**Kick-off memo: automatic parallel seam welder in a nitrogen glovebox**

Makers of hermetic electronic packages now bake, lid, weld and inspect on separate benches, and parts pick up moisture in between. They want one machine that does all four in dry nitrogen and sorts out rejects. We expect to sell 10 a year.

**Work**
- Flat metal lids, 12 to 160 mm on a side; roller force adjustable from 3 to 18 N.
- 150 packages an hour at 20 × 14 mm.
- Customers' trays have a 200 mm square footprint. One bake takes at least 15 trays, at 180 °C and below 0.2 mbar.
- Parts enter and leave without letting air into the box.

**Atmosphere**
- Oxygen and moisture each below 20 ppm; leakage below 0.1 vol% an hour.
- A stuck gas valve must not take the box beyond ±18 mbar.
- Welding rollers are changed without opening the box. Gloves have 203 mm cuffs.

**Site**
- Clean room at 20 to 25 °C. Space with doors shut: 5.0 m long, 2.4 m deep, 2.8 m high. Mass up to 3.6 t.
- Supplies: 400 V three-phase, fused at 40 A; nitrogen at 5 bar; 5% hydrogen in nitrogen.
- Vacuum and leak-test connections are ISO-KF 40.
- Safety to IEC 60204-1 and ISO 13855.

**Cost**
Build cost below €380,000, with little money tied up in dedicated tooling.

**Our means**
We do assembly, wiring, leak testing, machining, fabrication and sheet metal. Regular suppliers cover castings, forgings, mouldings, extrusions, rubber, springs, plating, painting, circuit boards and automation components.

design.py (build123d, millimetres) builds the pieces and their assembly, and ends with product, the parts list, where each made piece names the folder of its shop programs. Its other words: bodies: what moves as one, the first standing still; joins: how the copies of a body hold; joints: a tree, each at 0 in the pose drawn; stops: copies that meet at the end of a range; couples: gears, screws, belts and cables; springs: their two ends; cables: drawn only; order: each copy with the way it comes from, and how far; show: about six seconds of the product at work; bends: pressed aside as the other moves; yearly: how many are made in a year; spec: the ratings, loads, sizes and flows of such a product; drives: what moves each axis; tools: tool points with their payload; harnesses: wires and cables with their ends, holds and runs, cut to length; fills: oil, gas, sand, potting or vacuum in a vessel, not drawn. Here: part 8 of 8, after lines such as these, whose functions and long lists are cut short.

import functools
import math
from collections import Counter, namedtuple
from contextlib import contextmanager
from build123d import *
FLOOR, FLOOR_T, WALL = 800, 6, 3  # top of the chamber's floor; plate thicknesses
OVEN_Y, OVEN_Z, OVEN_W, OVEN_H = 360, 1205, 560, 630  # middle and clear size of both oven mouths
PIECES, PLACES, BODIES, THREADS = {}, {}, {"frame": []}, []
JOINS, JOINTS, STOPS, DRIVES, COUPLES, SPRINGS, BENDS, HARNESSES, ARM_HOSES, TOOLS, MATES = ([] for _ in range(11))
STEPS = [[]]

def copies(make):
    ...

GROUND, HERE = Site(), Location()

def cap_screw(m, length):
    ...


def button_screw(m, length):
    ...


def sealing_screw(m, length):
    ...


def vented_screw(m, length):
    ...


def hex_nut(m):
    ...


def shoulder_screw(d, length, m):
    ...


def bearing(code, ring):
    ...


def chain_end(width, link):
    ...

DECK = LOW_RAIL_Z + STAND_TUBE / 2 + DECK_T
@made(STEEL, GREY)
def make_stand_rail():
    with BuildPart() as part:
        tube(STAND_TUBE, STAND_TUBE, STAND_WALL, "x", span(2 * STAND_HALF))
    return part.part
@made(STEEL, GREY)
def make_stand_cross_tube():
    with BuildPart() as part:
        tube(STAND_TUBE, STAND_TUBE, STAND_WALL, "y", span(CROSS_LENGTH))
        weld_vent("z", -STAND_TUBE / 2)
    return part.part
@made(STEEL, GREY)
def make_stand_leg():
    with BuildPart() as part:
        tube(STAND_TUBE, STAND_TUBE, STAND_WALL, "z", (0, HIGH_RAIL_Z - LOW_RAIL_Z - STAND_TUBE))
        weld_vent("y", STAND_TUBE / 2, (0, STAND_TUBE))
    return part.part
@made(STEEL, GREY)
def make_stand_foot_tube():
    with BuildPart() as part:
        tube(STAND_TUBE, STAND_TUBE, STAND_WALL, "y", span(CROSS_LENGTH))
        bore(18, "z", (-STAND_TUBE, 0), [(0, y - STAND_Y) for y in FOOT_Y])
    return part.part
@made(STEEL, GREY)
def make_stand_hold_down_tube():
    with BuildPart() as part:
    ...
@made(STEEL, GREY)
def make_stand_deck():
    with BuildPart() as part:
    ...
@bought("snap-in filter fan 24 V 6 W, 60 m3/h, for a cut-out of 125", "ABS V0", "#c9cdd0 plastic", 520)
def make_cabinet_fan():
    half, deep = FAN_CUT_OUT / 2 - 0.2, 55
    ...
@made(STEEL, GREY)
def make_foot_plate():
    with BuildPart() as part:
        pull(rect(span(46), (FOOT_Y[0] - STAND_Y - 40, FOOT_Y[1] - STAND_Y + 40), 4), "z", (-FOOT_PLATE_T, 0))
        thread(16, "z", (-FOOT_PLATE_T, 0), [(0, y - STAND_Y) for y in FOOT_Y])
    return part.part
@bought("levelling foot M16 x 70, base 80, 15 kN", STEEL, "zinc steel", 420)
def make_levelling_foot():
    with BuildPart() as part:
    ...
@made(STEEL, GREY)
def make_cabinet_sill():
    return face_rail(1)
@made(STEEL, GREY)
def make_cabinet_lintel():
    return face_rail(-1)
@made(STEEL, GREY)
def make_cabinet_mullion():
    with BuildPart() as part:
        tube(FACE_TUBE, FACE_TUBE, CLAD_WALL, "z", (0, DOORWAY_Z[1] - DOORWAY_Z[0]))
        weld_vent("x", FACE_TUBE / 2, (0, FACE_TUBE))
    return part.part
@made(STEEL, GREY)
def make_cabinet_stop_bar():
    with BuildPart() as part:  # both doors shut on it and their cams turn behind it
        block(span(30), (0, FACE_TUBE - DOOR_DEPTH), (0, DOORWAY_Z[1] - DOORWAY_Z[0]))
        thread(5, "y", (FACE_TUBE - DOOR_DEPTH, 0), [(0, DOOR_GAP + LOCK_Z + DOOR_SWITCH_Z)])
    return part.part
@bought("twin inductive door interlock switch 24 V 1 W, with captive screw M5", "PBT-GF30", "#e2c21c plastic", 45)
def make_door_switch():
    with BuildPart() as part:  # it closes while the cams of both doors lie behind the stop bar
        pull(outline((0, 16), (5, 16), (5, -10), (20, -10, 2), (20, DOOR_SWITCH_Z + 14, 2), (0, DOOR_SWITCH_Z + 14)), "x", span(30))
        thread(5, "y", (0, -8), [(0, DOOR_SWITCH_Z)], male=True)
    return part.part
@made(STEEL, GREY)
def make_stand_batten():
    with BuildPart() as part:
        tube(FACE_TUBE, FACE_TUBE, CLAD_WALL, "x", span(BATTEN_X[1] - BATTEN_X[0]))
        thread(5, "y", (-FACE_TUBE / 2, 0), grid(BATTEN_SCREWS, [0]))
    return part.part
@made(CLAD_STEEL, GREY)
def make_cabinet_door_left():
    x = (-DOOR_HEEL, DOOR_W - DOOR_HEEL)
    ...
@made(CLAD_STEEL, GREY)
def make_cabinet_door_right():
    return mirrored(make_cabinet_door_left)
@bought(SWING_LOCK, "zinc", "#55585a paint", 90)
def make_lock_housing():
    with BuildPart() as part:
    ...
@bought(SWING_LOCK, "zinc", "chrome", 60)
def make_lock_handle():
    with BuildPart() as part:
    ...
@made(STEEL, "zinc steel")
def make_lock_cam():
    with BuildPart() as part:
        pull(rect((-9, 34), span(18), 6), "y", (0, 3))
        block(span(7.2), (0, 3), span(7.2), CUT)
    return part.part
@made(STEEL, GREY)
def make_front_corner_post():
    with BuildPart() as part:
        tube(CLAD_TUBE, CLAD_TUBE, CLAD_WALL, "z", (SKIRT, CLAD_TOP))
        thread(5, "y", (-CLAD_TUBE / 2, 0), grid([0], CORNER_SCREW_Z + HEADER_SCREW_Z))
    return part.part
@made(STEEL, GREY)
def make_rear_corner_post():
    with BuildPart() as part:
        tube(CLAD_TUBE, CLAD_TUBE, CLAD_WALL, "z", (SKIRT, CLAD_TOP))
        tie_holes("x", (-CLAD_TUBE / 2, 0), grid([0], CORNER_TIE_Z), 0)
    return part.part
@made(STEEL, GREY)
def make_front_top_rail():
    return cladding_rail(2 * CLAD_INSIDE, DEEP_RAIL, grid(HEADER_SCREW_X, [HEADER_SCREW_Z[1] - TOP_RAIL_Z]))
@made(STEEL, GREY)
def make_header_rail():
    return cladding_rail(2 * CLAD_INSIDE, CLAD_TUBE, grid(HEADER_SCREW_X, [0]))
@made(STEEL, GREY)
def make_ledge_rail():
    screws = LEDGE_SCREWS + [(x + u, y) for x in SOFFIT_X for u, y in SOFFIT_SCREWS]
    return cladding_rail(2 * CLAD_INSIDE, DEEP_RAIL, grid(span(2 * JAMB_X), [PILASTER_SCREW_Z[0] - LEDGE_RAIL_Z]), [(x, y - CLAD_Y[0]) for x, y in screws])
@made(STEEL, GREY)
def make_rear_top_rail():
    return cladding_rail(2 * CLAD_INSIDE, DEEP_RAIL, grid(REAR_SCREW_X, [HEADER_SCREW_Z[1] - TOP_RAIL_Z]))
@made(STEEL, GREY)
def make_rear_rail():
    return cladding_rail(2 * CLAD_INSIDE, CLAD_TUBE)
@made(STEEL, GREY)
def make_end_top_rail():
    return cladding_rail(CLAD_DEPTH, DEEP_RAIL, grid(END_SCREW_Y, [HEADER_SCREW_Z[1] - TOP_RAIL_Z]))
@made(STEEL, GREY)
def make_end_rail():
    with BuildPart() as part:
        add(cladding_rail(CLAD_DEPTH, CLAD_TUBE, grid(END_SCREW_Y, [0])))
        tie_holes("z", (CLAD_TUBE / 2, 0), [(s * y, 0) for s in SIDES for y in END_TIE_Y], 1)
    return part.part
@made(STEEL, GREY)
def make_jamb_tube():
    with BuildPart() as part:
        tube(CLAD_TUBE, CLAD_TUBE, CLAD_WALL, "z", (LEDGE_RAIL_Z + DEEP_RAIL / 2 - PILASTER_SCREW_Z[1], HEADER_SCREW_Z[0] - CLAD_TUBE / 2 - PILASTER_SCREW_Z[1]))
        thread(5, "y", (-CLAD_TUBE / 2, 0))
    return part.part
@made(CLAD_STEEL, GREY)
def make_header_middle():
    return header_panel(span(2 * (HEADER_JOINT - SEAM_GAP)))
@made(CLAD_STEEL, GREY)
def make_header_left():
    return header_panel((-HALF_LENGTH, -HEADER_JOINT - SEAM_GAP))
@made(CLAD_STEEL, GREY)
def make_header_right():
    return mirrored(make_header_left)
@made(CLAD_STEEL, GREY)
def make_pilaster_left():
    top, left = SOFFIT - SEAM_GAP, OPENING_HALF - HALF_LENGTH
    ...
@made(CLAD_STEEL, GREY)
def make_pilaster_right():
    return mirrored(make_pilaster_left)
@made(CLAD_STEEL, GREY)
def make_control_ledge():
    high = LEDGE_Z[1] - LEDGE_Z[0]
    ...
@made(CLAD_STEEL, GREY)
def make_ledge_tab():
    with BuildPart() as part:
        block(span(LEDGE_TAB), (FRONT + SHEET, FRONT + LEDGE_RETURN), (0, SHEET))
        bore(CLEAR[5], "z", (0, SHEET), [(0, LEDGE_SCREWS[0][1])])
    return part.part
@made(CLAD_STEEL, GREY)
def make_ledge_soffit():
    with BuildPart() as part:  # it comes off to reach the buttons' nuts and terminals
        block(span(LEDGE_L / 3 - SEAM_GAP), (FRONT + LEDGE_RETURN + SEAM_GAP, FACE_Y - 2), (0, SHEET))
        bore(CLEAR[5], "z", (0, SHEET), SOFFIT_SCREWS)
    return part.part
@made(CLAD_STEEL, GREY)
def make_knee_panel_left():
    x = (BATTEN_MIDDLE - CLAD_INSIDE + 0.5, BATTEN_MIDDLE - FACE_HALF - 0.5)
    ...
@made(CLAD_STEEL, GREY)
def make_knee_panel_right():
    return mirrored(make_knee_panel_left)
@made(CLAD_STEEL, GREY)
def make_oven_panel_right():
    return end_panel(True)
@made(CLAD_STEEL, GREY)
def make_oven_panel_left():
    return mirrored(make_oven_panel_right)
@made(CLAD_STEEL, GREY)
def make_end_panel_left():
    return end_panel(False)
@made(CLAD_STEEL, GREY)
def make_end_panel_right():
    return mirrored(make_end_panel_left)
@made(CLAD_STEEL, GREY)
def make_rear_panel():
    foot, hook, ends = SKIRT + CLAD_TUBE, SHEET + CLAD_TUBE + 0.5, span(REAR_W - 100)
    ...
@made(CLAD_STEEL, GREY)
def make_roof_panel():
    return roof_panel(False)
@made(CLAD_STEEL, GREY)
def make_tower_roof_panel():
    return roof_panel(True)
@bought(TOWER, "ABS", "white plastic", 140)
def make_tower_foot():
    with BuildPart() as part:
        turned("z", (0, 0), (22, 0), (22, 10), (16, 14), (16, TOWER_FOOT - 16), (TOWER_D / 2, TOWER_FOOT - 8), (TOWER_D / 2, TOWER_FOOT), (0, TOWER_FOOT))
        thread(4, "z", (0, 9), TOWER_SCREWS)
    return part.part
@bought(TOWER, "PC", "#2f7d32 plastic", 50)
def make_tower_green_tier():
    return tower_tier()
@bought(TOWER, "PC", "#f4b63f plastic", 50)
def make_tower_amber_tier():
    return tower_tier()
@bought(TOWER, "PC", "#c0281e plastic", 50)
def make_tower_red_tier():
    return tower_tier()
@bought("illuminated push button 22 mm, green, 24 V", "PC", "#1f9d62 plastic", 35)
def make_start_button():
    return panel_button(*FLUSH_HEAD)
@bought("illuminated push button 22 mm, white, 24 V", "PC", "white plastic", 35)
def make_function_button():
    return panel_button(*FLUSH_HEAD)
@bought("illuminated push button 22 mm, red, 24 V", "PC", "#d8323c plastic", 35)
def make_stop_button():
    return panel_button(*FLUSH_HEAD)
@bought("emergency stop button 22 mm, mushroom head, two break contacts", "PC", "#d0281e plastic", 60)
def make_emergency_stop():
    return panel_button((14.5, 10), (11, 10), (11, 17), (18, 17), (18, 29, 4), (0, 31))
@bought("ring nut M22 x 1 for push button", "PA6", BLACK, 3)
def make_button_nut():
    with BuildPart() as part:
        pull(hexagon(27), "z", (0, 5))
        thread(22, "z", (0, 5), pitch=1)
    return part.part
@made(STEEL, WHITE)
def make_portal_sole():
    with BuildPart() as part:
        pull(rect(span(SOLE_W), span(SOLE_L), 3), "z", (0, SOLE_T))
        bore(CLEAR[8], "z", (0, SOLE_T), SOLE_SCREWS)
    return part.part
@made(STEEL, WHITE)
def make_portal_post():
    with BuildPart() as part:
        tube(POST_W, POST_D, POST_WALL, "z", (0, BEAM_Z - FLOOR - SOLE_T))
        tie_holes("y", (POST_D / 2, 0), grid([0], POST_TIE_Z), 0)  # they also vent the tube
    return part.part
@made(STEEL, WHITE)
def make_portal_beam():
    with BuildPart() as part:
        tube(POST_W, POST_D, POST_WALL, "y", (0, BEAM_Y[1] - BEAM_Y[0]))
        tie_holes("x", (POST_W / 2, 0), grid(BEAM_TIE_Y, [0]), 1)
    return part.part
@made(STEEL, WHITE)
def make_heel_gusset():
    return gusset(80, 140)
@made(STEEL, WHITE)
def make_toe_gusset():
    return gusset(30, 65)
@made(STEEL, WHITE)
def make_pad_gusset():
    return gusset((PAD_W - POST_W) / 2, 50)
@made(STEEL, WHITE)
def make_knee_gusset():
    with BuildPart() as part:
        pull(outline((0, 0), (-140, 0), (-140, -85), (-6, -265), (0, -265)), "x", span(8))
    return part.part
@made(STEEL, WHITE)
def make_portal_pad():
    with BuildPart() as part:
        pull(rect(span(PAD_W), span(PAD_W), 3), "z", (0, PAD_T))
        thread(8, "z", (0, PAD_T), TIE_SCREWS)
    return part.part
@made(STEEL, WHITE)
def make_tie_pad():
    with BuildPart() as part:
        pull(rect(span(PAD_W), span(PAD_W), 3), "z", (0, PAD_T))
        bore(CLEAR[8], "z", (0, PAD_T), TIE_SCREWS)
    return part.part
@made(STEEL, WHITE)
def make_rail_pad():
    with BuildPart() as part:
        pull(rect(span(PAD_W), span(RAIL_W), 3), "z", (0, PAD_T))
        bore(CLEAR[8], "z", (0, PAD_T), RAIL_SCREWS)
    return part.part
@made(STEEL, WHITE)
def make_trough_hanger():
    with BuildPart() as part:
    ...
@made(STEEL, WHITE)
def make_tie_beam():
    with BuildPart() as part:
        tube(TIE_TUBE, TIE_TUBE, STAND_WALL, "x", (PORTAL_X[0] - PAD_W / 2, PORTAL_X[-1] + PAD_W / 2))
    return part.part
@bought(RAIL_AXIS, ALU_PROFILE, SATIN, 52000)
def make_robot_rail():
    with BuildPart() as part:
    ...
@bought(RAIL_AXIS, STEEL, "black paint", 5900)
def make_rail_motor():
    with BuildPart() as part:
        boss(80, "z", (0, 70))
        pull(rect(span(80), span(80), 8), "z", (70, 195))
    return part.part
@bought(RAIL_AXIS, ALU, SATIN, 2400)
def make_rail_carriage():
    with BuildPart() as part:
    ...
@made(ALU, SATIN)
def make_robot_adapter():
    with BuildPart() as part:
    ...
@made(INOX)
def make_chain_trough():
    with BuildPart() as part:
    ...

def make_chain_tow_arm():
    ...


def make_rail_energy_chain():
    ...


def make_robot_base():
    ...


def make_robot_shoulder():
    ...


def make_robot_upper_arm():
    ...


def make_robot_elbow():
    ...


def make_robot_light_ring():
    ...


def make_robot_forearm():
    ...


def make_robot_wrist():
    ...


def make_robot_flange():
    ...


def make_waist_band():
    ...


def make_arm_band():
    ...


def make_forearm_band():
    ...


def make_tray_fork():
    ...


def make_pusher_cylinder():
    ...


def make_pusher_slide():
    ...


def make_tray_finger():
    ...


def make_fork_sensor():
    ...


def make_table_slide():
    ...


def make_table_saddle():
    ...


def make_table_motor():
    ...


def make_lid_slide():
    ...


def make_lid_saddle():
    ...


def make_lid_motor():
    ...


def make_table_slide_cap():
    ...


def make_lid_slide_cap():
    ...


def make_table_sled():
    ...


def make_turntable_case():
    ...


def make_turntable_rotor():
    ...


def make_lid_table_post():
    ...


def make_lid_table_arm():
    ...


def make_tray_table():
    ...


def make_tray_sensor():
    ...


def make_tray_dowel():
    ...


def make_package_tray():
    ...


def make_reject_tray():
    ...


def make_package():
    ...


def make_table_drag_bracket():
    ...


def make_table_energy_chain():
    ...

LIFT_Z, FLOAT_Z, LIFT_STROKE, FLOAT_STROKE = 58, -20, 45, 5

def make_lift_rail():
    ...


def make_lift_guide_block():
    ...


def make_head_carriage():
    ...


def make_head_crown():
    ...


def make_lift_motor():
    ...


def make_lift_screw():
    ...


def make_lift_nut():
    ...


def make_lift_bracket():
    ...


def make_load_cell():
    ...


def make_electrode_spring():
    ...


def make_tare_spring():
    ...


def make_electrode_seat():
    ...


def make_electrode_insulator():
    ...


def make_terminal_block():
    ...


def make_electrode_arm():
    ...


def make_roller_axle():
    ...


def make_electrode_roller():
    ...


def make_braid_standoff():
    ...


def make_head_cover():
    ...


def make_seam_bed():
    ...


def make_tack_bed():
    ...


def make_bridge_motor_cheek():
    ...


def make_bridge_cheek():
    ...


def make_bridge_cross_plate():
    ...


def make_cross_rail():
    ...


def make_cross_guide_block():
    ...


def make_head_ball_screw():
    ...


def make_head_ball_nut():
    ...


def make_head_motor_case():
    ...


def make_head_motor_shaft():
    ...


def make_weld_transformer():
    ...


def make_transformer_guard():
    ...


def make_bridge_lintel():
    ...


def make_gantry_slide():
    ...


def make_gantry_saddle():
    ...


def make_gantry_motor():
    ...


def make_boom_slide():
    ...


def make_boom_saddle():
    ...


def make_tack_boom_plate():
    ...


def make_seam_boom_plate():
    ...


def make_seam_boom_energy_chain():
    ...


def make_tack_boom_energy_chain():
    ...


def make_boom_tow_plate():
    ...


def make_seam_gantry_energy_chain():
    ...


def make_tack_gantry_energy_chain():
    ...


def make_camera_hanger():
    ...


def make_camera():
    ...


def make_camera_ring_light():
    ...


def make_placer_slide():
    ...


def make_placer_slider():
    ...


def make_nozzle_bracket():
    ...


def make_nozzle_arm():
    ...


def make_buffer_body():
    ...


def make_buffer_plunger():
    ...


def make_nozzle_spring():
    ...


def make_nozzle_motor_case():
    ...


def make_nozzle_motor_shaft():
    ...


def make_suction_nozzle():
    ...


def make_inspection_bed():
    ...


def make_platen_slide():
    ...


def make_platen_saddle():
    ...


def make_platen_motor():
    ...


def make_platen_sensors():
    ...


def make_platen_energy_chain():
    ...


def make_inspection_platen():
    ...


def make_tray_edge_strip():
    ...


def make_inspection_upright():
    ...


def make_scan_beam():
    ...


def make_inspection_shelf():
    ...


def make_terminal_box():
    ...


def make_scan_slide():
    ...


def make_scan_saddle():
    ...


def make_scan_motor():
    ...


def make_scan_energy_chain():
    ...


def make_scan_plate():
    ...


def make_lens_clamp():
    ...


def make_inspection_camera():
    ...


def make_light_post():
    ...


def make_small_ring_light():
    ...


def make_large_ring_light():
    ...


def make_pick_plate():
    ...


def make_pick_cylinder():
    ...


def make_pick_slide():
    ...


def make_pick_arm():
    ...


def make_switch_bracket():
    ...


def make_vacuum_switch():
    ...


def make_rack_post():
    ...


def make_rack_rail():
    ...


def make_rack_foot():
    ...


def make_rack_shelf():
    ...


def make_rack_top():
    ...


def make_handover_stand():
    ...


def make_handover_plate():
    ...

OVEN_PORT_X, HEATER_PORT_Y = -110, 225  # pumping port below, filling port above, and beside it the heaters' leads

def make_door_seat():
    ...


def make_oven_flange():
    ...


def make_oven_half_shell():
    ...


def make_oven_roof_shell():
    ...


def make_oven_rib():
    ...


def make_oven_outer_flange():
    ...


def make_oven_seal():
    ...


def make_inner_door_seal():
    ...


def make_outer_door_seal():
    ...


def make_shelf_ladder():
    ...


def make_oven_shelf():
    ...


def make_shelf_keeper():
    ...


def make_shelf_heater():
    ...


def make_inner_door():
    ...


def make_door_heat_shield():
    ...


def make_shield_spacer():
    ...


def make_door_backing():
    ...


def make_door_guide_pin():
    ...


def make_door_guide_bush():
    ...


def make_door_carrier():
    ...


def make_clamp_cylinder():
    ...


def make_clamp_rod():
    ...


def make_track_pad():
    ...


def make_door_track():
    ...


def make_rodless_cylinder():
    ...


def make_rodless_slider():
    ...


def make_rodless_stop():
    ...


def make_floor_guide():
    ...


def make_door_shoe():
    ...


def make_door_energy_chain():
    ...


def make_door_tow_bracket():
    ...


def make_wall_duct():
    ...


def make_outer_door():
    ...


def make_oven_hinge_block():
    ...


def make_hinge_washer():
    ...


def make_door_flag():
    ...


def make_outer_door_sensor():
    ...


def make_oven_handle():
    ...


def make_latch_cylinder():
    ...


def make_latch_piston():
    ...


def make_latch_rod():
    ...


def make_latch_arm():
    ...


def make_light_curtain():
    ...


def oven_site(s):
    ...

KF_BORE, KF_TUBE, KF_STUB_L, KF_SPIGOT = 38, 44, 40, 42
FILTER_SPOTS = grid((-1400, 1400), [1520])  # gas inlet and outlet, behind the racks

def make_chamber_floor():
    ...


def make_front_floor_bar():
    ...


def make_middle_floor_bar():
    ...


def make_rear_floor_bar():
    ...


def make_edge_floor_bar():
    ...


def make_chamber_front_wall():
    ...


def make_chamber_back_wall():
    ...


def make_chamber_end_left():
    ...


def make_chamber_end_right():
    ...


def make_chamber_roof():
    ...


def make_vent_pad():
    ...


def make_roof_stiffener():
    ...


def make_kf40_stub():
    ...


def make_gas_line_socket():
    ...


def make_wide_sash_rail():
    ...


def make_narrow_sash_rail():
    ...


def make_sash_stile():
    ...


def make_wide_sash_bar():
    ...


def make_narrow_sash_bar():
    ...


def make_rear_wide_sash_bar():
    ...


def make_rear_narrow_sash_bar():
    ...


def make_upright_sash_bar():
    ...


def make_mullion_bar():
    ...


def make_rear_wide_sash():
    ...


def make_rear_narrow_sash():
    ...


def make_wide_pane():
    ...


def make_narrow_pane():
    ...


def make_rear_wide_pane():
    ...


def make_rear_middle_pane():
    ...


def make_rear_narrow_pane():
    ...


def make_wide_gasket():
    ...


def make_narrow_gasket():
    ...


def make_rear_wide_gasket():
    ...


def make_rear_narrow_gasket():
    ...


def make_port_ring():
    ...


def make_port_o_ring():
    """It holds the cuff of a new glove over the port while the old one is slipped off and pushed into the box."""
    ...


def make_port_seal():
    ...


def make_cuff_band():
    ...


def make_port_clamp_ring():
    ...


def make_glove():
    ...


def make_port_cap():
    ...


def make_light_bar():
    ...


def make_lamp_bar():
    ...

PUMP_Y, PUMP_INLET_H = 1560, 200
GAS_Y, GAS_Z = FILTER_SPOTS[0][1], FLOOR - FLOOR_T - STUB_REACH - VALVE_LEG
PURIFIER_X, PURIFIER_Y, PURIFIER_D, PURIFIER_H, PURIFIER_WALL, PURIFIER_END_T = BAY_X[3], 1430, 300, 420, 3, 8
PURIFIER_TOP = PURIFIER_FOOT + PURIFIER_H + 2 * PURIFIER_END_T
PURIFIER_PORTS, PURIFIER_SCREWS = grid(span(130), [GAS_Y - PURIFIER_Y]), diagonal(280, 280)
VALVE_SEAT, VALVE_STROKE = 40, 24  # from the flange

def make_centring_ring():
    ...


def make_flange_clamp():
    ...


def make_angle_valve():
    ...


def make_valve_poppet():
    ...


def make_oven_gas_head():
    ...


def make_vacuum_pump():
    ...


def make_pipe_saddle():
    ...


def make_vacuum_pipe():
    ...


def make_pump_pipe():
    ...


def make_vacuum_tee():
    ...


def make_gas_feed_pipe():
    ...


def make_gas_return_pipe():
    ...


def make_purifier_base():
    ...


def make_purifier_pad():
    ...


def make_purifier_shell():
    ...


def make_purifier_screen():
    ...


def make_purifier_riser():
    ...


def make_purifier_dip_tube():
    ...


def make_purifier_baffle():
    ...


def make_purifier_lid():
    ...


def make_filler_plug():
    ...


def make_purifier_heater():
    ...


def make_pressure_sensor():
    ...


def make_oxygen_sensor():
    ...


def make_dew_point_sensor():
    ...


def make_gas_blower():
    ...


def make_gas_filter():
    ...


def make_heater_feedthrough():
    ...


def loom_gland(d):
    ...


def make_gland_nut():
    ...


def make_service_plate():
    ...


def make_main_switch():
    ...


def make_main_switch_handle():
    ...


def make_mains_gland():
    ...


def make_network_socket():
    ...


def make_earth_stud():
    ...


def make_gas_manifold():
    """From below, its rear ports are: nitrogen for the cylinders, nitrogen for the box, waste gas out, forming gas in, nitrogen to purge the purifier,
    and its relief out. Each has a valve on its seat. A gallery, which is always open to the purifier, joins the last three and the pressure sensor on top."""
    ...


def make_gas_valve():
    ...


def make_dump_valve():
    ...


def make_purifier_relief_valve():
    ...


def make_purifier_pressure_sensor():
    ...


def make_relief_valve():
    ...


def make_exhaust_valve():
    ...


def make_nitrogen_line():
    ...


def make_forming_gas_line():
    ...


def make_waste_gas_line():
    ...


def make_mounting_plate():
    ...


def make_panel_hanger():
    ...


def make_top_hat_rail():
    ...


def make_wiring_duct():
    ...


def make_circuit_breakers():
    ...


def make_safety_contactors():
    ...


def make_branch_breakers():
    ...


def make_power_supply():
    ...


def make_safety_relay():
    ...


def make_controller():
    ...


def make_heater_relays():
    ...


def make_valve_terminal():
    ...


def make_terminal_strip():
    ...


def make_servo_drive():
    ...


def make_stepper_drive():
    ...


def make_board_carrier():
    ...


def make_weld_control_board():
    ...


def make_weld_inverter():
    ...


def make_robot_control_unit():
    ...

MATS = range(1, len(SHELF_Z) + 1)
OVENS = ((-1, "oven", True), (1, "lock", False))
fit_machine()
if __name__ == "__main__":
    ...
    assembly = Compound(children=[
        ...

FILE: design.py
        *copies(make_chain_tow_arm),  # Chain tow arm
        *copies(make_rail_energy_chain),  # Rail energy chain
        *copies(make_robot_base),  # Robot base
        *copies(make_robot_shoulder),  # Robot shoulder
        *copies(make_robot_upper_arm),  # Robot upper arm
        *copies(make_robot_elbow),  # Robot elbow
        *copies(make_robot_light_ring),  # Robot light ring
        *copies(make_robot_forearm),  # Robot forearm
        *copies(make_robot_wrist),  # Robot wrist
        *copies(make_robot_flange),  # Robot flange
        *copies(make_waist_band),  # Waist band
        *copies(make_arm_band),  # Arm band
        *copies(make_forearm_band),  # Forearm band
        *copies(make_tray_fork),  # Tray fork
        *copies(make_pusher_cylinder),  # Pusher cylinder
        *copies(make_pusher_slide),  # Pusher slide
        *copies(make_tray_finger),  # Tray finger
        *copies(make_fork_sensor),  # Fork sensor
        *copies(make_table_slide),  # Table slide
        *copies(make_table_saddle),  # Table saddle
        *copies(make_table_motor),  # Table motor
        *copies(make_lid_slide),  # Lid slide
        *copies(make_lid_saddle),  # Lid saddle
        *copies(make_lid_motor),  # Lid motor
        *copies(make_table_slide_cap),  # Table slide cap
        *copies(make_lid_slide_cap),  # Lid slide cap
        *copies(make_table_sled),  # Table sled
        *copies(make_turntable_case),  # Turntable case
        *copies(make_turntable_rotor),  # Turntable rotor
        *copies(make_lid_table_post),  # Lid table post
        *copies(make_lid_table_arm),  # Lid table arm
        *copies(make_tray_table),  # Tray table
        *copies(make_tray_sensor),  # Tray sensor
        *copies(make_tray_dowel),  # Tray dowel
        *copies(make_package_tray),  # Package tray
        *copies(make_reject_tray),  # Reject tray
        *copies(make_package),  # Package
        *copies(make_table_drag_bracket),  # Table drag bracket
        *copies(make_table_energy_chain),  # Table energy chain
        *copies(make_lift_rail),  # Lift rail
        *copies(make_lift_guide_block),  # Lift guide block
        *copies(make_head_carriage),  # Head carriage
        *copies(make_head_crown),  # Head crown
        *copies(make_lift_motor),  # Lift motor
        *copies(make_lift_screw),  # Lift screw
        *copies(make_lift_nut),  # Lift nut
        *copies(make_lift_bracket),  # Lift bracket
        *copies(make_load_cell),  # Load cell
        *copies(make_electrode_spring),  # Electrode spring
        *copies(make_tare_spring),  # Tare spring
        *copies(make_electrode_seat),  # Electrode seat
        *copies(make_electrode_insulator),  # Electrode insulator
        *copies(make_terminal_block),  # Terminal block
        *copies(make_electrode_arm),  # Electrode arm
        *copies(make_roller_axle),  # Roller axle
        *copies(make_electrode_roller),  # Electrode roller
        *copies(make_braid_standoff),  # Braid standoff
        *copies(make_head_cover),  # Head cover
        *copies(make_seam_bed),  # Seam bed
        *copies(make_tack_bed),  # Tack bed
        *copies(make_bridge_motor_cheek),  # Bridge motor cheek
        *copies(make_bridge_cheek),  # Bridge cheek
        *copies(make_bridge_cross_plate),  # Bridge cross plate
        *copies(make_cross_rail),  # Cross rail
        *copies(make_cross_guide_block),  # Cross guide block
        *copies(make_head_ball_screw),  # Head ball screw
        *copies(make_head_ball_nut),  # Head ball nut
        *copies(make_head_motor_case),  # Head motor case
        *copies(make_head_motor_shaft),  # Head motor shaft
        *copies(make_weld_transformer),  # Weld transformer
        *copies(make_transformer_guard),  # Transformer guard
        *copies(make_bridge_lintel),  # Bridge lintel
        *copies(make_gantry_slide),  # Gantry slide
        *copies(make_gantry_saddle),  # Gantry saddle
        *copies(make_gantry_motor),  # Gantry motor
        *copies(make_boom_slide),  # Boom slide
        *copies(make_boom_saddle),  # Boom saddle
        *copies(make_tack_boom_plate),  # Tack boom plate
        *copies(make_seam_boom_plate),  # Seam boom plate
        *copies(make_seam_boom_energy_chain),  # Seam boom energy chain
        *copies(make_tack_boom_energy_chain),  # Tack boom energy chain
        *copies(make_boom_tow_plate),  # Boom tow plate
        *copies(make_seam_gantry_energy_chain),  # Seam gantry energy chain
        *copies(make_tack_gantry_energy_chain),  # Tack gantry energy chain
        *copies(make_camera_hanger),  # Camera hanger
        *copies(make_camera),  # Camera
        *copies(make_camera_ring_light),  # Camera ring light
        *copies(make_placer_slide),  # Placer slide
        *copies(make_placer_slider),  # Placer slider
        *copies(make_nozzle_bracket),  # Nozzle bracket
        *copies(make_nozzle_arm),  # Nozzle arm
        *copies(make_buffer_body),  # Buffer body
        *copies(make_buffer_plunger),  # Buffer plunger
        *copies(make_nozzle_spring),  # Nozzle spring
        *copies(make_nozzle_motor_case),  # Nozzle motor case
        *copies(make_nozzle_motor_shaft),  # Nozzle motor shaft
        *copies(make_suction_nozzle),  # Suction nozzle
        *copies(make_inspection_bed),  # Inspection bed
        *copies(make_platen_slide),  # Platen slide
        *copies(make_platen_saddle),  # Platen saddle
        *copies(make_platen_motor),  # Platen motor
        *copies(make_platen_sensors),  # Platen sensors
        *copies(make_platen_energy_chain),  # Platen energy chain
        *copies(make_inspection_platen),  # Inspection platen
        *copies(make_tray_edge_strip),  # Tray edge strip
        *copies(make_inspection_upright),  # Inspection upright
        *copies(make_scan_beam),  # Scan beam
        *copies(make_inspection_shelf),  # Inspection shelf
        *copies(make_terminal_box),  # Terminal box
        *copies(make_scan_slide),  # Scan slide
        *copies(make_scan_saddle),  # Scan saddle
        *copies(make_scan_motor),  # Scan motor
        *copies(make_scan_energy_chain),  # Scan energy chain
        *copies(make_scan_plate),  # Scan plate
        *copies(make_lens_clamp),  # Lens clamp
        *copies(make_inspection_camera),  # Inspection camera
        *copies(make_light_post),  # Light post
        *copies(make_small_ring_light),  # Small ring light
        *copies(make_large_ring_light),  # Large ring light
        *copies(make_pick_plate),  # Pick plate
        *copies(make_pick_cylinder),  # Pick cylinder
        *copies(make_pick_slide),  # Pick slide
        *copies(make_pick_arm),  # Pick arm
        *copies(make_switch_bracket),  # Switch bracket
        *copies(make_vacuum_switch),  # Vacuum switch
        *copies(make_rack_post),  # Rack post
        *copies(make_rack_rail),  # Rack rail
        *copies(make_rack_foot),  # Rack foot
        *copies(make_rack_shelf),  # Rack shelf
        *copies(make_rack_top),  # Rack top
        *copies(make_handover_stand),  # Handover stand
        *copies(make_handover_plate),  # Handover plate
        *copies(make_door_seat),  # Door seat
        *copies(make_oven_flange),  # Oven flange
        *copies(make_oven_half_shell),  # Oven half shell
        *copies(make_oven_roof_shell),  # Oven roof shell
        *copies(make_oven_rib),  # Oven rib
        *copies(make_oven_outer_flange),  # Oven outer flange
        *copies(make_oven_seal),  # Oven seal
        *copies(make_inner_door_seal),  # Inner door seal
        *copies(make_outer_door_seal),  # Outer door seal
        *copies(make_shelf_ladder),  # Shelf ladder
        *copies(make_oven_shelf),  # Oven shelf
        *copies(make_shelf_keeper),  # Shelf keeper
        *copies(make_shelf_heater),  # Shelf heater
        *copies(make_inner_door),  # Inner door
        *copies(make_door_heat_shield),  # Door heat shield
        *copies(make_shield_spacer),  # Shield spacer
        *copies(make_door_backing),  # Door backing
        *copies(make_door_guide_pin),  # Door guide pin
        *copies(make_door_guide_bush),  # Door guide bush
        *copies(make_door_carrier),  # Door carrier
        *copies(make_clamp_cylinder),  # Clamp cylinder
        *copies(make_clamp_rod),  # Clamp rod
        *copies(make_track_pad),  # Track pad
        *copies(make_door_track),  # Door track
        *copies(make_rodless_cylinder),  # Rodless cylinder
        *copies(make_rodless_slider),  # Rodless slider
        *copies(make_rodless_stop),  # Rodless stop
        *copies(make_floor_guide),  # Floor guide
        *copies(make_door_shoe),  # Door shoe
        *copies(make_door_energy_chain),  # Door energy chain
        *copies(make_door_tow_bracket),  # Door tow bracket
        *copies(make_wall_duct),  # Wall duct
        *copies(make_outer_door),  # Outer door
        *copies(make_oven_hinge_block),  # Oven hinge block
        *copies(make_hinge_washer),  # Hinge washer
        *copies(make_door_flag),  # Door flag
        *copies(make_outer_door_sensor),  # Outer door sensor
        *copies(make_oven_handle),  # Oven handle
        *copies(make_latch_cylinder),  # Latch cylinder
        *copies(make_latch_piston),  # Latch piston
        *copies(make_latch_rod),  # Latch rod
        *copies(make_latch_arm),  # Latch arm
        *copies(make_light_curtain),  # Light curtain
        *copies(make_chamber_floor),  # Chamber floor
        *copies(make_front_floor_bar),  # Front floor bar
        *copies(make_middle_floor_bar),  # Middle floor bar
        *copies(make_rear_floor_bar),  # Rear floor bar
        *copies(make_edge_floor_bar),  # Edge floor bar
        *copies(make_chamber_front_wall),  # Chamber front wall
        *copies(make_chamber_back_wall),  # Chamber back wall
        *copies(make_chamber_end_left),  # Chamber end left
        *copies(make_chamber_end_right),  # Chamber end right
        *copies(make_chamber_roof),  # Chamber roof
        *copies(make_vent_pad),  # Vent pad
        *copies(make_roof_stiffener),  # Roof stiffener
        *copies(make_kf40_stub),  # KF40 stub
        *copies(make_gas_line_socket),  # Gas line socket
        *copies(make_wide_sash_rail),  # Wide sash rail
        *copies(make_narrow_sash_rail),  # Narrow sash rail
        *copies(make_sash_stile),  # Sash stile
        *copies(make_wide_sash_bar),  # Wide sash bar
        *copies(make_narrow_sash_bar),  # Narrow sash bar
        *copies(make_rear_wide_sash_bar),  # Rear wide sash bar
        *copies(make_rear_narrow_sash_bar),  # Rear narrow sash bar
        *copies(make_upright_sash_bar),  # Upright sash bar
        *copies(make_mullion_bar),  # Mullion bar
        *copies(make_rear_wide_sash),  # Rear wide sash
        *copies(make_rear_narrow_sash),  # Rear narrow sash
        *copies(make_wide_pane),  # Wide pane
        *copies(make_narrow_pane),  # Narrow pane
        *copies(make_rear_wide_pane),  # Rear wide pane
        *copies(make_rear_middle_pane),  # Rear middle pane
        *copies(make_rear_narrow_pane),  # Rear narrow pane
        *copies(make_wide_gasket),  # Wide gasket
        *copies(make_narrow_gasket),  # Narrow gasket
        *copies(make_rear_wide_gasket),  # Rear wide gasket
        *copies(make_rear_narrow_gasket),  # Rear narrow gasket
        *copies(make_port_ring),  # Port ring
        *copies(make_port_o_ring),  # Port o ring
        *copies(make_port_seal),  # Port seal
        *copies(make_cuff_band),  # Cuff band
        *copies(make_port_clamp_ring),  # Port clamp ring
        *copies(make_glove),  # Glove
        *copies(make_port_cap),  # Port cap
        *copies(make_light_bar),  # Light bar
        *copies(make_lamp_bar),  # Lamp bar
        *copies(make_centring_ring),  # Centring ring
        *copies(make_flange_clamp),  # Flange clamp
        *copies(make_angle_valve),  # Angle valve
        *copies(make_valve_poppet),  # Valve poppet
        *copies(make_oven_gas_head),  # Oven gas head
        *copies(make_vacuum_pump),  # Vacuum pump
        *copies(make_pipe_saddle),  # Pipe saddle
        *copies(make_vacuum_pipe),  # Vacuum pipe
        *copies(make_pump_pipe),  # Pump pipe
        *copies(make_vacuum_tee),  # Vacuum tee
        *copies(make_gas_feed_pipe),  # Gas feed pipe
        *copies(make_gas_return_pipe),  # Gas return pipe
        *copies(make_purifier_base),  # Purifier base
        *copies(make_purifier_pad),  # Purifier pad
        *copies(make_purifier_shell),  # Purifier shell
        *copies(make_purifier_screen),  # Purifier screen
        *copies(make_purifier_riser),  # Purifier riser
        *copies(make_purifier_dip_tube),  # Purifier dip tube
        *copies(make_purifier_baffle),  # Purifier baffle
        *copies(make_purifier_lid),  # Purifier lid
        *copies(make_filler_plug),  # Filler plug
        *copies(make_purifier_heater),  # Purifier heater
        *copies(make_pressure_sensor),  # Pressure sensor
        *copies(make_oxygen_sensor),  # Oxygen sensor
        *copies(make_dew_point_sensor),  # Dew point sensor
        *copies(make_gas_blower),  # Gas blower
        *copies(make_gas_filter),  # Gas filter
        *copies(make_heater_feedthrough),  # Heater feedthrough
        *copies(make_gland_nut),  # Gland nut
        *copies(make_service_plate),  # Service plate
        *copies(make_main_switch),  # Main switch
        *copies(make_main_switch_handle),  # Main switch handle
        *copies(make_mains_gland),  # Mains gland
        *copies(make_network_socket),  # Network socket
        *copies(make_earth_stud),  # Earth stud
        *copies(make_gas_manifold),  # Gas manifold
        *copies(make_gas_valve),  # Gas valve
        *copies(make_dump_valve),  # Dump valve
        *copies(make_purifier_relief_valve),  # Purifier relief valve
        *copies(make_purifier_pressure_sensor),  # Purifier pressure sensor
        *copies(make_relief_valve),  # Relief valve
        *copies(make_exhaust_valve),  # Exhaust valve
        *copies(make_nitrogen_line),  # Nitrogen line
        *copies(make_forming_gas_line),  # Forming gas line
        *copies(make_waste_gas_line),  # Waste gas line
        *copies(make_mounting_plate),  # Mounting plate
        *copies(make_panel_hanger),  # Panel hanger
        *copies(make_top_hat_rail),  # Top hat rail
        *copies(make_wiring_duct),  # Wiring duct
        *copies(make_circuit_breakers),  # Circuit breakers
        *copies(make_safety_contactors),  # Safety contactors
        *copies(make_branch_breakers),  # Branch breakers
        *copies(make_power_supply),  # Power supply
        *copies(make_safety_relay),  # Safety relay
        *copies(make_controller),  # Controller
        *copies(make_heater_relays),  # Heater relays
        *copies(make_valve_terminal),  # Valve terminal
        *copies(make_terminal_strip),  # Terminal strip
        *copies(make_servo_drive),  # Servo drive
        *copies(make_stepper_drive),  # Stepper drive
        *copies(make_board_carrier),  # Board carrier
        *copies(make_weld_control_board),  # Weld control board
        *copies(make_weld_inverter),  # Weld inverter
        *copies(make_robot_control_unit),  # Robot control unit
        *copies(bearing(626, "inner")),  # Bearing 626 inner ring
        *copies(bearing(626, "outer")),  # Bearing 626 outer ring
        *copies(button_screw(3, 6)),  # Button screw M3x6
        *copies(button_screw(4, 6)),  # Button screw M4x6
        *copies(button_screw(4, 8)),  # Button screw M4x8
        *copies(button_screw(5, 10)),  # Button screw M5x10
        *copies(button_screw(6, 16)),  # Button screw M6x16
        *copies(button_screw(8, 12)),  # Button screw M8x12
        *copies(cap_screw(2.5, 12)),  # Cap screw M2.5x12
        *copies(cap_screw(3, 10)),  # Cap screw M3x10
        *copies(cap_screw(3, 12)),  # Cap screw M3x12
        *copies(cap_screw(3, 25)),  # Cap screw M3x25
        *copies(cap_screw(3, 30)),  # Cap screw M3x30
        *copies(cap_screw(3, 35)),  # Cap screw M3x35
        *copies(cap_screw(4, 10)),  # Cap screw M4x10
        *copies(cap_screw(4, 14)),  # Cap screw M4x14
        *copies(cap_screw(4, 16)),  # Cap screw M4x16
        *copies(cap_screw(4, 22)),  # Cap screw M4x22
        *copies(cap_screw(4, 30)),  # Cap screw M4x30
        *copies(cap_screw(5, 10)),  # Cap screw M5x10
        *copies(cap_screw(5, 12)),  # Cap screw M5x12
        *copies(cap_screw(5, 16)),  # Cap screw M5x16
        *copies(cap_screw(5, 20)),  # Cap screw M5x20
        *copies(cap_screw(5, 22)),  # Cap screw M5x22
        *copies(cap_screw(5, 50)),  # Cap screw M5x50
        *copies(cap_screw(6, 16)),  # Cap screw M6x16
        *copies(cap_screw(6, 25)),  # Cap screw M6x25
        *copies(cap_screw(6, 30)),  # Cap screw M6x30
        *copies(cap_screw(6, 35)),  # Cap screw M6x35
        *copies(cap_screw(8, 12)),  # Cap screw M8x12
        *copies(cap_screw(8, 16)),  # Cap screw M8x16
        *copies(cap_screw(8, 22)),  # Cap screw M8x22
        *copies(cap_screw(8, 25)),  # Cap screw M8x25
        *copies(cap_screw(8, 30)),  # Cap screw M8x30
        *copies(chain_end(26, 15)),  # Chain end 26x15
        *copies(chain_end(36, 18)),  # Chain end 36x18
        *copies(hex_nut(4)),  # Hex nut M4
        *copies(loom_gland(25)),  # Loom gland 25
        *copies(loom_gland(31)),  # Loom gland 31
        *copies(sealing_screw(6, 20)),  # Sealing screw M6x20
        *copies(shoulder_screw(4, 60, 3)),  # Shoulder screw 4x60
        *copies(shoulder_screw(6, 4, 5)),  # Shoulder screw 6x4
        *copies(shoulder_screw(6, 5, 5)),  # Shoulder screw 6x5
        *copies(shoulder_screw(10, 25, 8)),  # Shoulder screw 10x25
        *copies(vented_screw(4, 12)),  # Vented screw M4x12
    ])


# ================================================================ at work
ROBOT_AXES = ("rail", "waist", "shoulder", "elbow")


def robot(*values):
    _, waist, shoulder, elbow = values
    return {**{"robot " + axis: v for axis, v in zip(ROBOT_AXES, values)}, "robot wrist": -shoulder - elbow, "robot flange": -waist}


def seam_heads(part, left, right=None):
    return {f"seam left head{part}": left, f"seam right head{part}": left if right is None else right}


def pumping(side, name):
    """From an oven's pumping port through its valve to the pump's inlet."""
    valve, port = name + " vacuum valve", oven_site(side).point(OVEN_PORT_X, 0, -OVEN_H / 2 - 15)
    return {"of": "nitrogen", "bar": 1, "in": port, "out": [0, PUMP_Y + 20, DECK + PUMP_INLET_H], "open": {valve: VALVE_STROKE}, "shut": {valve: 0}, "bore": 25}


PURIFIED_GAS = {
    "of": "nitrogen",
    "bar": 0.015,
    "in": [PURIFIER_X + PURIFIER_PORTS[1][0], GAS_Y, PURIFIER_TOP + 5],
    "out": [*FILTER_SPOTS[1], FLOOR - FLOOR_T - KF_STUB_L + 5],
    "open": {"gas return valve": 0},
    "shut": {"gas return valve": -VALVE_STROKE},
    "bore": 25,
}
WELD_LIFT, CLEAR_LIFT = -38.9, -20
AT_SHELF, AT_PLATEN, UNDER_TRAY = (35.1, 38.9, -38), (-25.6, -43.6, -51.6), (-25.6, -43.9, -51.1)
SHOW = [
    {**robot(260, *AT_SHELF), **seam_heads("", 74, -46), "seam table": 193, "seam camera x": 90, "lid table": 31, "tack camera x": 8, "placer lift": -26, "inspection table": 110},
    {"robot rail": -60, **seam_heads(" lift", WELD_LIFT), "placer lift": 0, "inspection scan": -40},
    {"robot rail": 500, **seam_heads(" roller", 120), "seam table": 207, "tack camera x": 246, "tack table": 186, "placer turn": 90, "reject pick": -30},
    {**robot(1400, 0, 0, 0), **seam_heads(" lift", CLEAR_LIFT), "tack camera y": 160, "reject pick": 0, "oven inner door": 330},
    {**robot(2300, *AT_PLATEN), **seam_heads("", 77, -49), "seam table": 162, "seam table turn": 90, "placer lift": -54, "oven inner door": 660, "inspection table": 595},
    {"robot rail": 1948, **seam_heads(" lift", WELD_LIFT), "lid table": -300, "tack right head": -102, "seam camera y": 60, "oven door clamp": 10},
    {**robot(1948, *UNDER_TRAY), **seam_heads(" roller", 300), "seam table": 182},
    {"tray clamp": 13.5, "tack left head lift": -36, "tack right head lift": -36},
]

product = {
    "name": "Automatic parallel seam welder in a glovebox",
    "yearly": 10,

    "pieces": {name: facts for name, facts in PIECES.items() if name in PLACES},
    "bodies": BODIES,
    "joins": JOINS,
    "joints": JOINTS,
    "stops": STOPS,
    "couples": COUPLES,
    "springs": SPRINGS,
    "bends": BENDS,
    "drives": DRIVES,
    "tools": TOOLS,
    "fills": [{"in": "Purifier shell-1", "of": "sand", "litres": 24}],  # a granular bed: molecular sieve and copper catalyst
    # Supply: 400 V three-phase and neutral, fused 40 A, through the lockable main switch on the service plate and the circuit breakers;
    #   35 A with every load at its rating.
    # Behind the 40 A breaker and the safety contactors (25 A a phase), each on its own branch breaker:
    #   400 V: two weld inverters, 9 A (10 A), set and read by the PLC over Ethernet. Each feeds the transformer and rectifier on its bridge;
    #   this gives direct current at up to 10 V, in pulses of up to 3 kA (250 A r.m.s.), through leads of 70 and straps of 50 mm2, the rollers and the lid.
    #   230 V: three servo drives, 6.5 A (10 A), for rail (with its brake), three tables, two table turns, four camera axes, inspection table and scan.
    # 230 V ahead of the contactors: the robot control unit, 4.5 A (6 A). And, each with live and neutral through its own trip (6 A, 30 mA):
    #   the power supply, 2.4 A; by solid-state relays vacuum pump 2.6 A, blower 1.8 A, purifier heater 4.4 A and nine shelf heaters, 1.3 A each, three to a phase.
    #   The coil of the shelves' contactor is fed by the safety relay through the oven gauge's contact, which is open from 0.5 to 100 mbar.
    # 24 V 20 A from the power supply, through the branch breakers: two stepper drives (10 A, behind the contactors) for four heads,
    #   four lifts, placer lift and turn; the logic, encoders and brakes of all five drives (4 A); safety relay, valve terminal and weld control board
    #   (2 A each); the PLC (10 A), whose short-circuit-proof outputs feed cameras, lights, gas valves, sensors, limit switches, buttons and signal tower.
    # The safety relay reads three emergency stops, the light curtain behind the glove ports, the cabinet doors, and of each oven the latch, the outer
    #   door's sensor and the inner door's clamp: one door is released only while the other is proved on its seat.
    #   Any stop halts the robot by its two-channel inputs, and drops the contactors, the servos' torque, the coils of the cylinders' valves (doors, latches,
    #   tray clamp, pick) and the dump valve, which vents those cylinders' gas. The angle valves and the ejectors have their own pressure zone.
    #   Only an emergency stop or an open oven door ends the bake. Robot, drives and valve terminal keep their logic, positions and bus.
    # The operator's computer stands apart; its Ethernet line to the PLC ends at the socket on the service plate.
    # All that enters the chamber passes the four glands in its floor, and reaches moving parts by the energy chains.
    "harnesses": HARNESSES,
    "cables": ARM_HOSES,  # it comes with the robot, and leads the tray clamp's air from its foot to its flange
    "order": STEPS[0],
    "show": [{"move": move, "seconds": 0.8} for move in SHOW],
    "spec": {
        "grams": 3000000,
        "volts": 400,
        "watts": 13500,
        "mates": MATES,
        "vacuum": [f"{piece}-{k + 1}" for piece in ("Oven half shell", "Oven roof shell", "Inner door", "Outer door") for k in range(len(PLACES[piece]))],
        "mbar": 0.13,
        "bake_c": 200,
        "hot": {"Purifier heater-1": 250, **{f"Shelf heater-{k}": 200 for k in MATS}},
        "work": [{"drive": f"seam {side} head lift", "by": "motor", "out": f"seam {side} head lift", "travel": LIFT_STROKE, "newtons": 20, "rated": 110} for side in ("left", "right")],
        "flows": [*[pumping(side, name) for side, name, _ in OVENS], PURIFIED_GAS],
    },
}
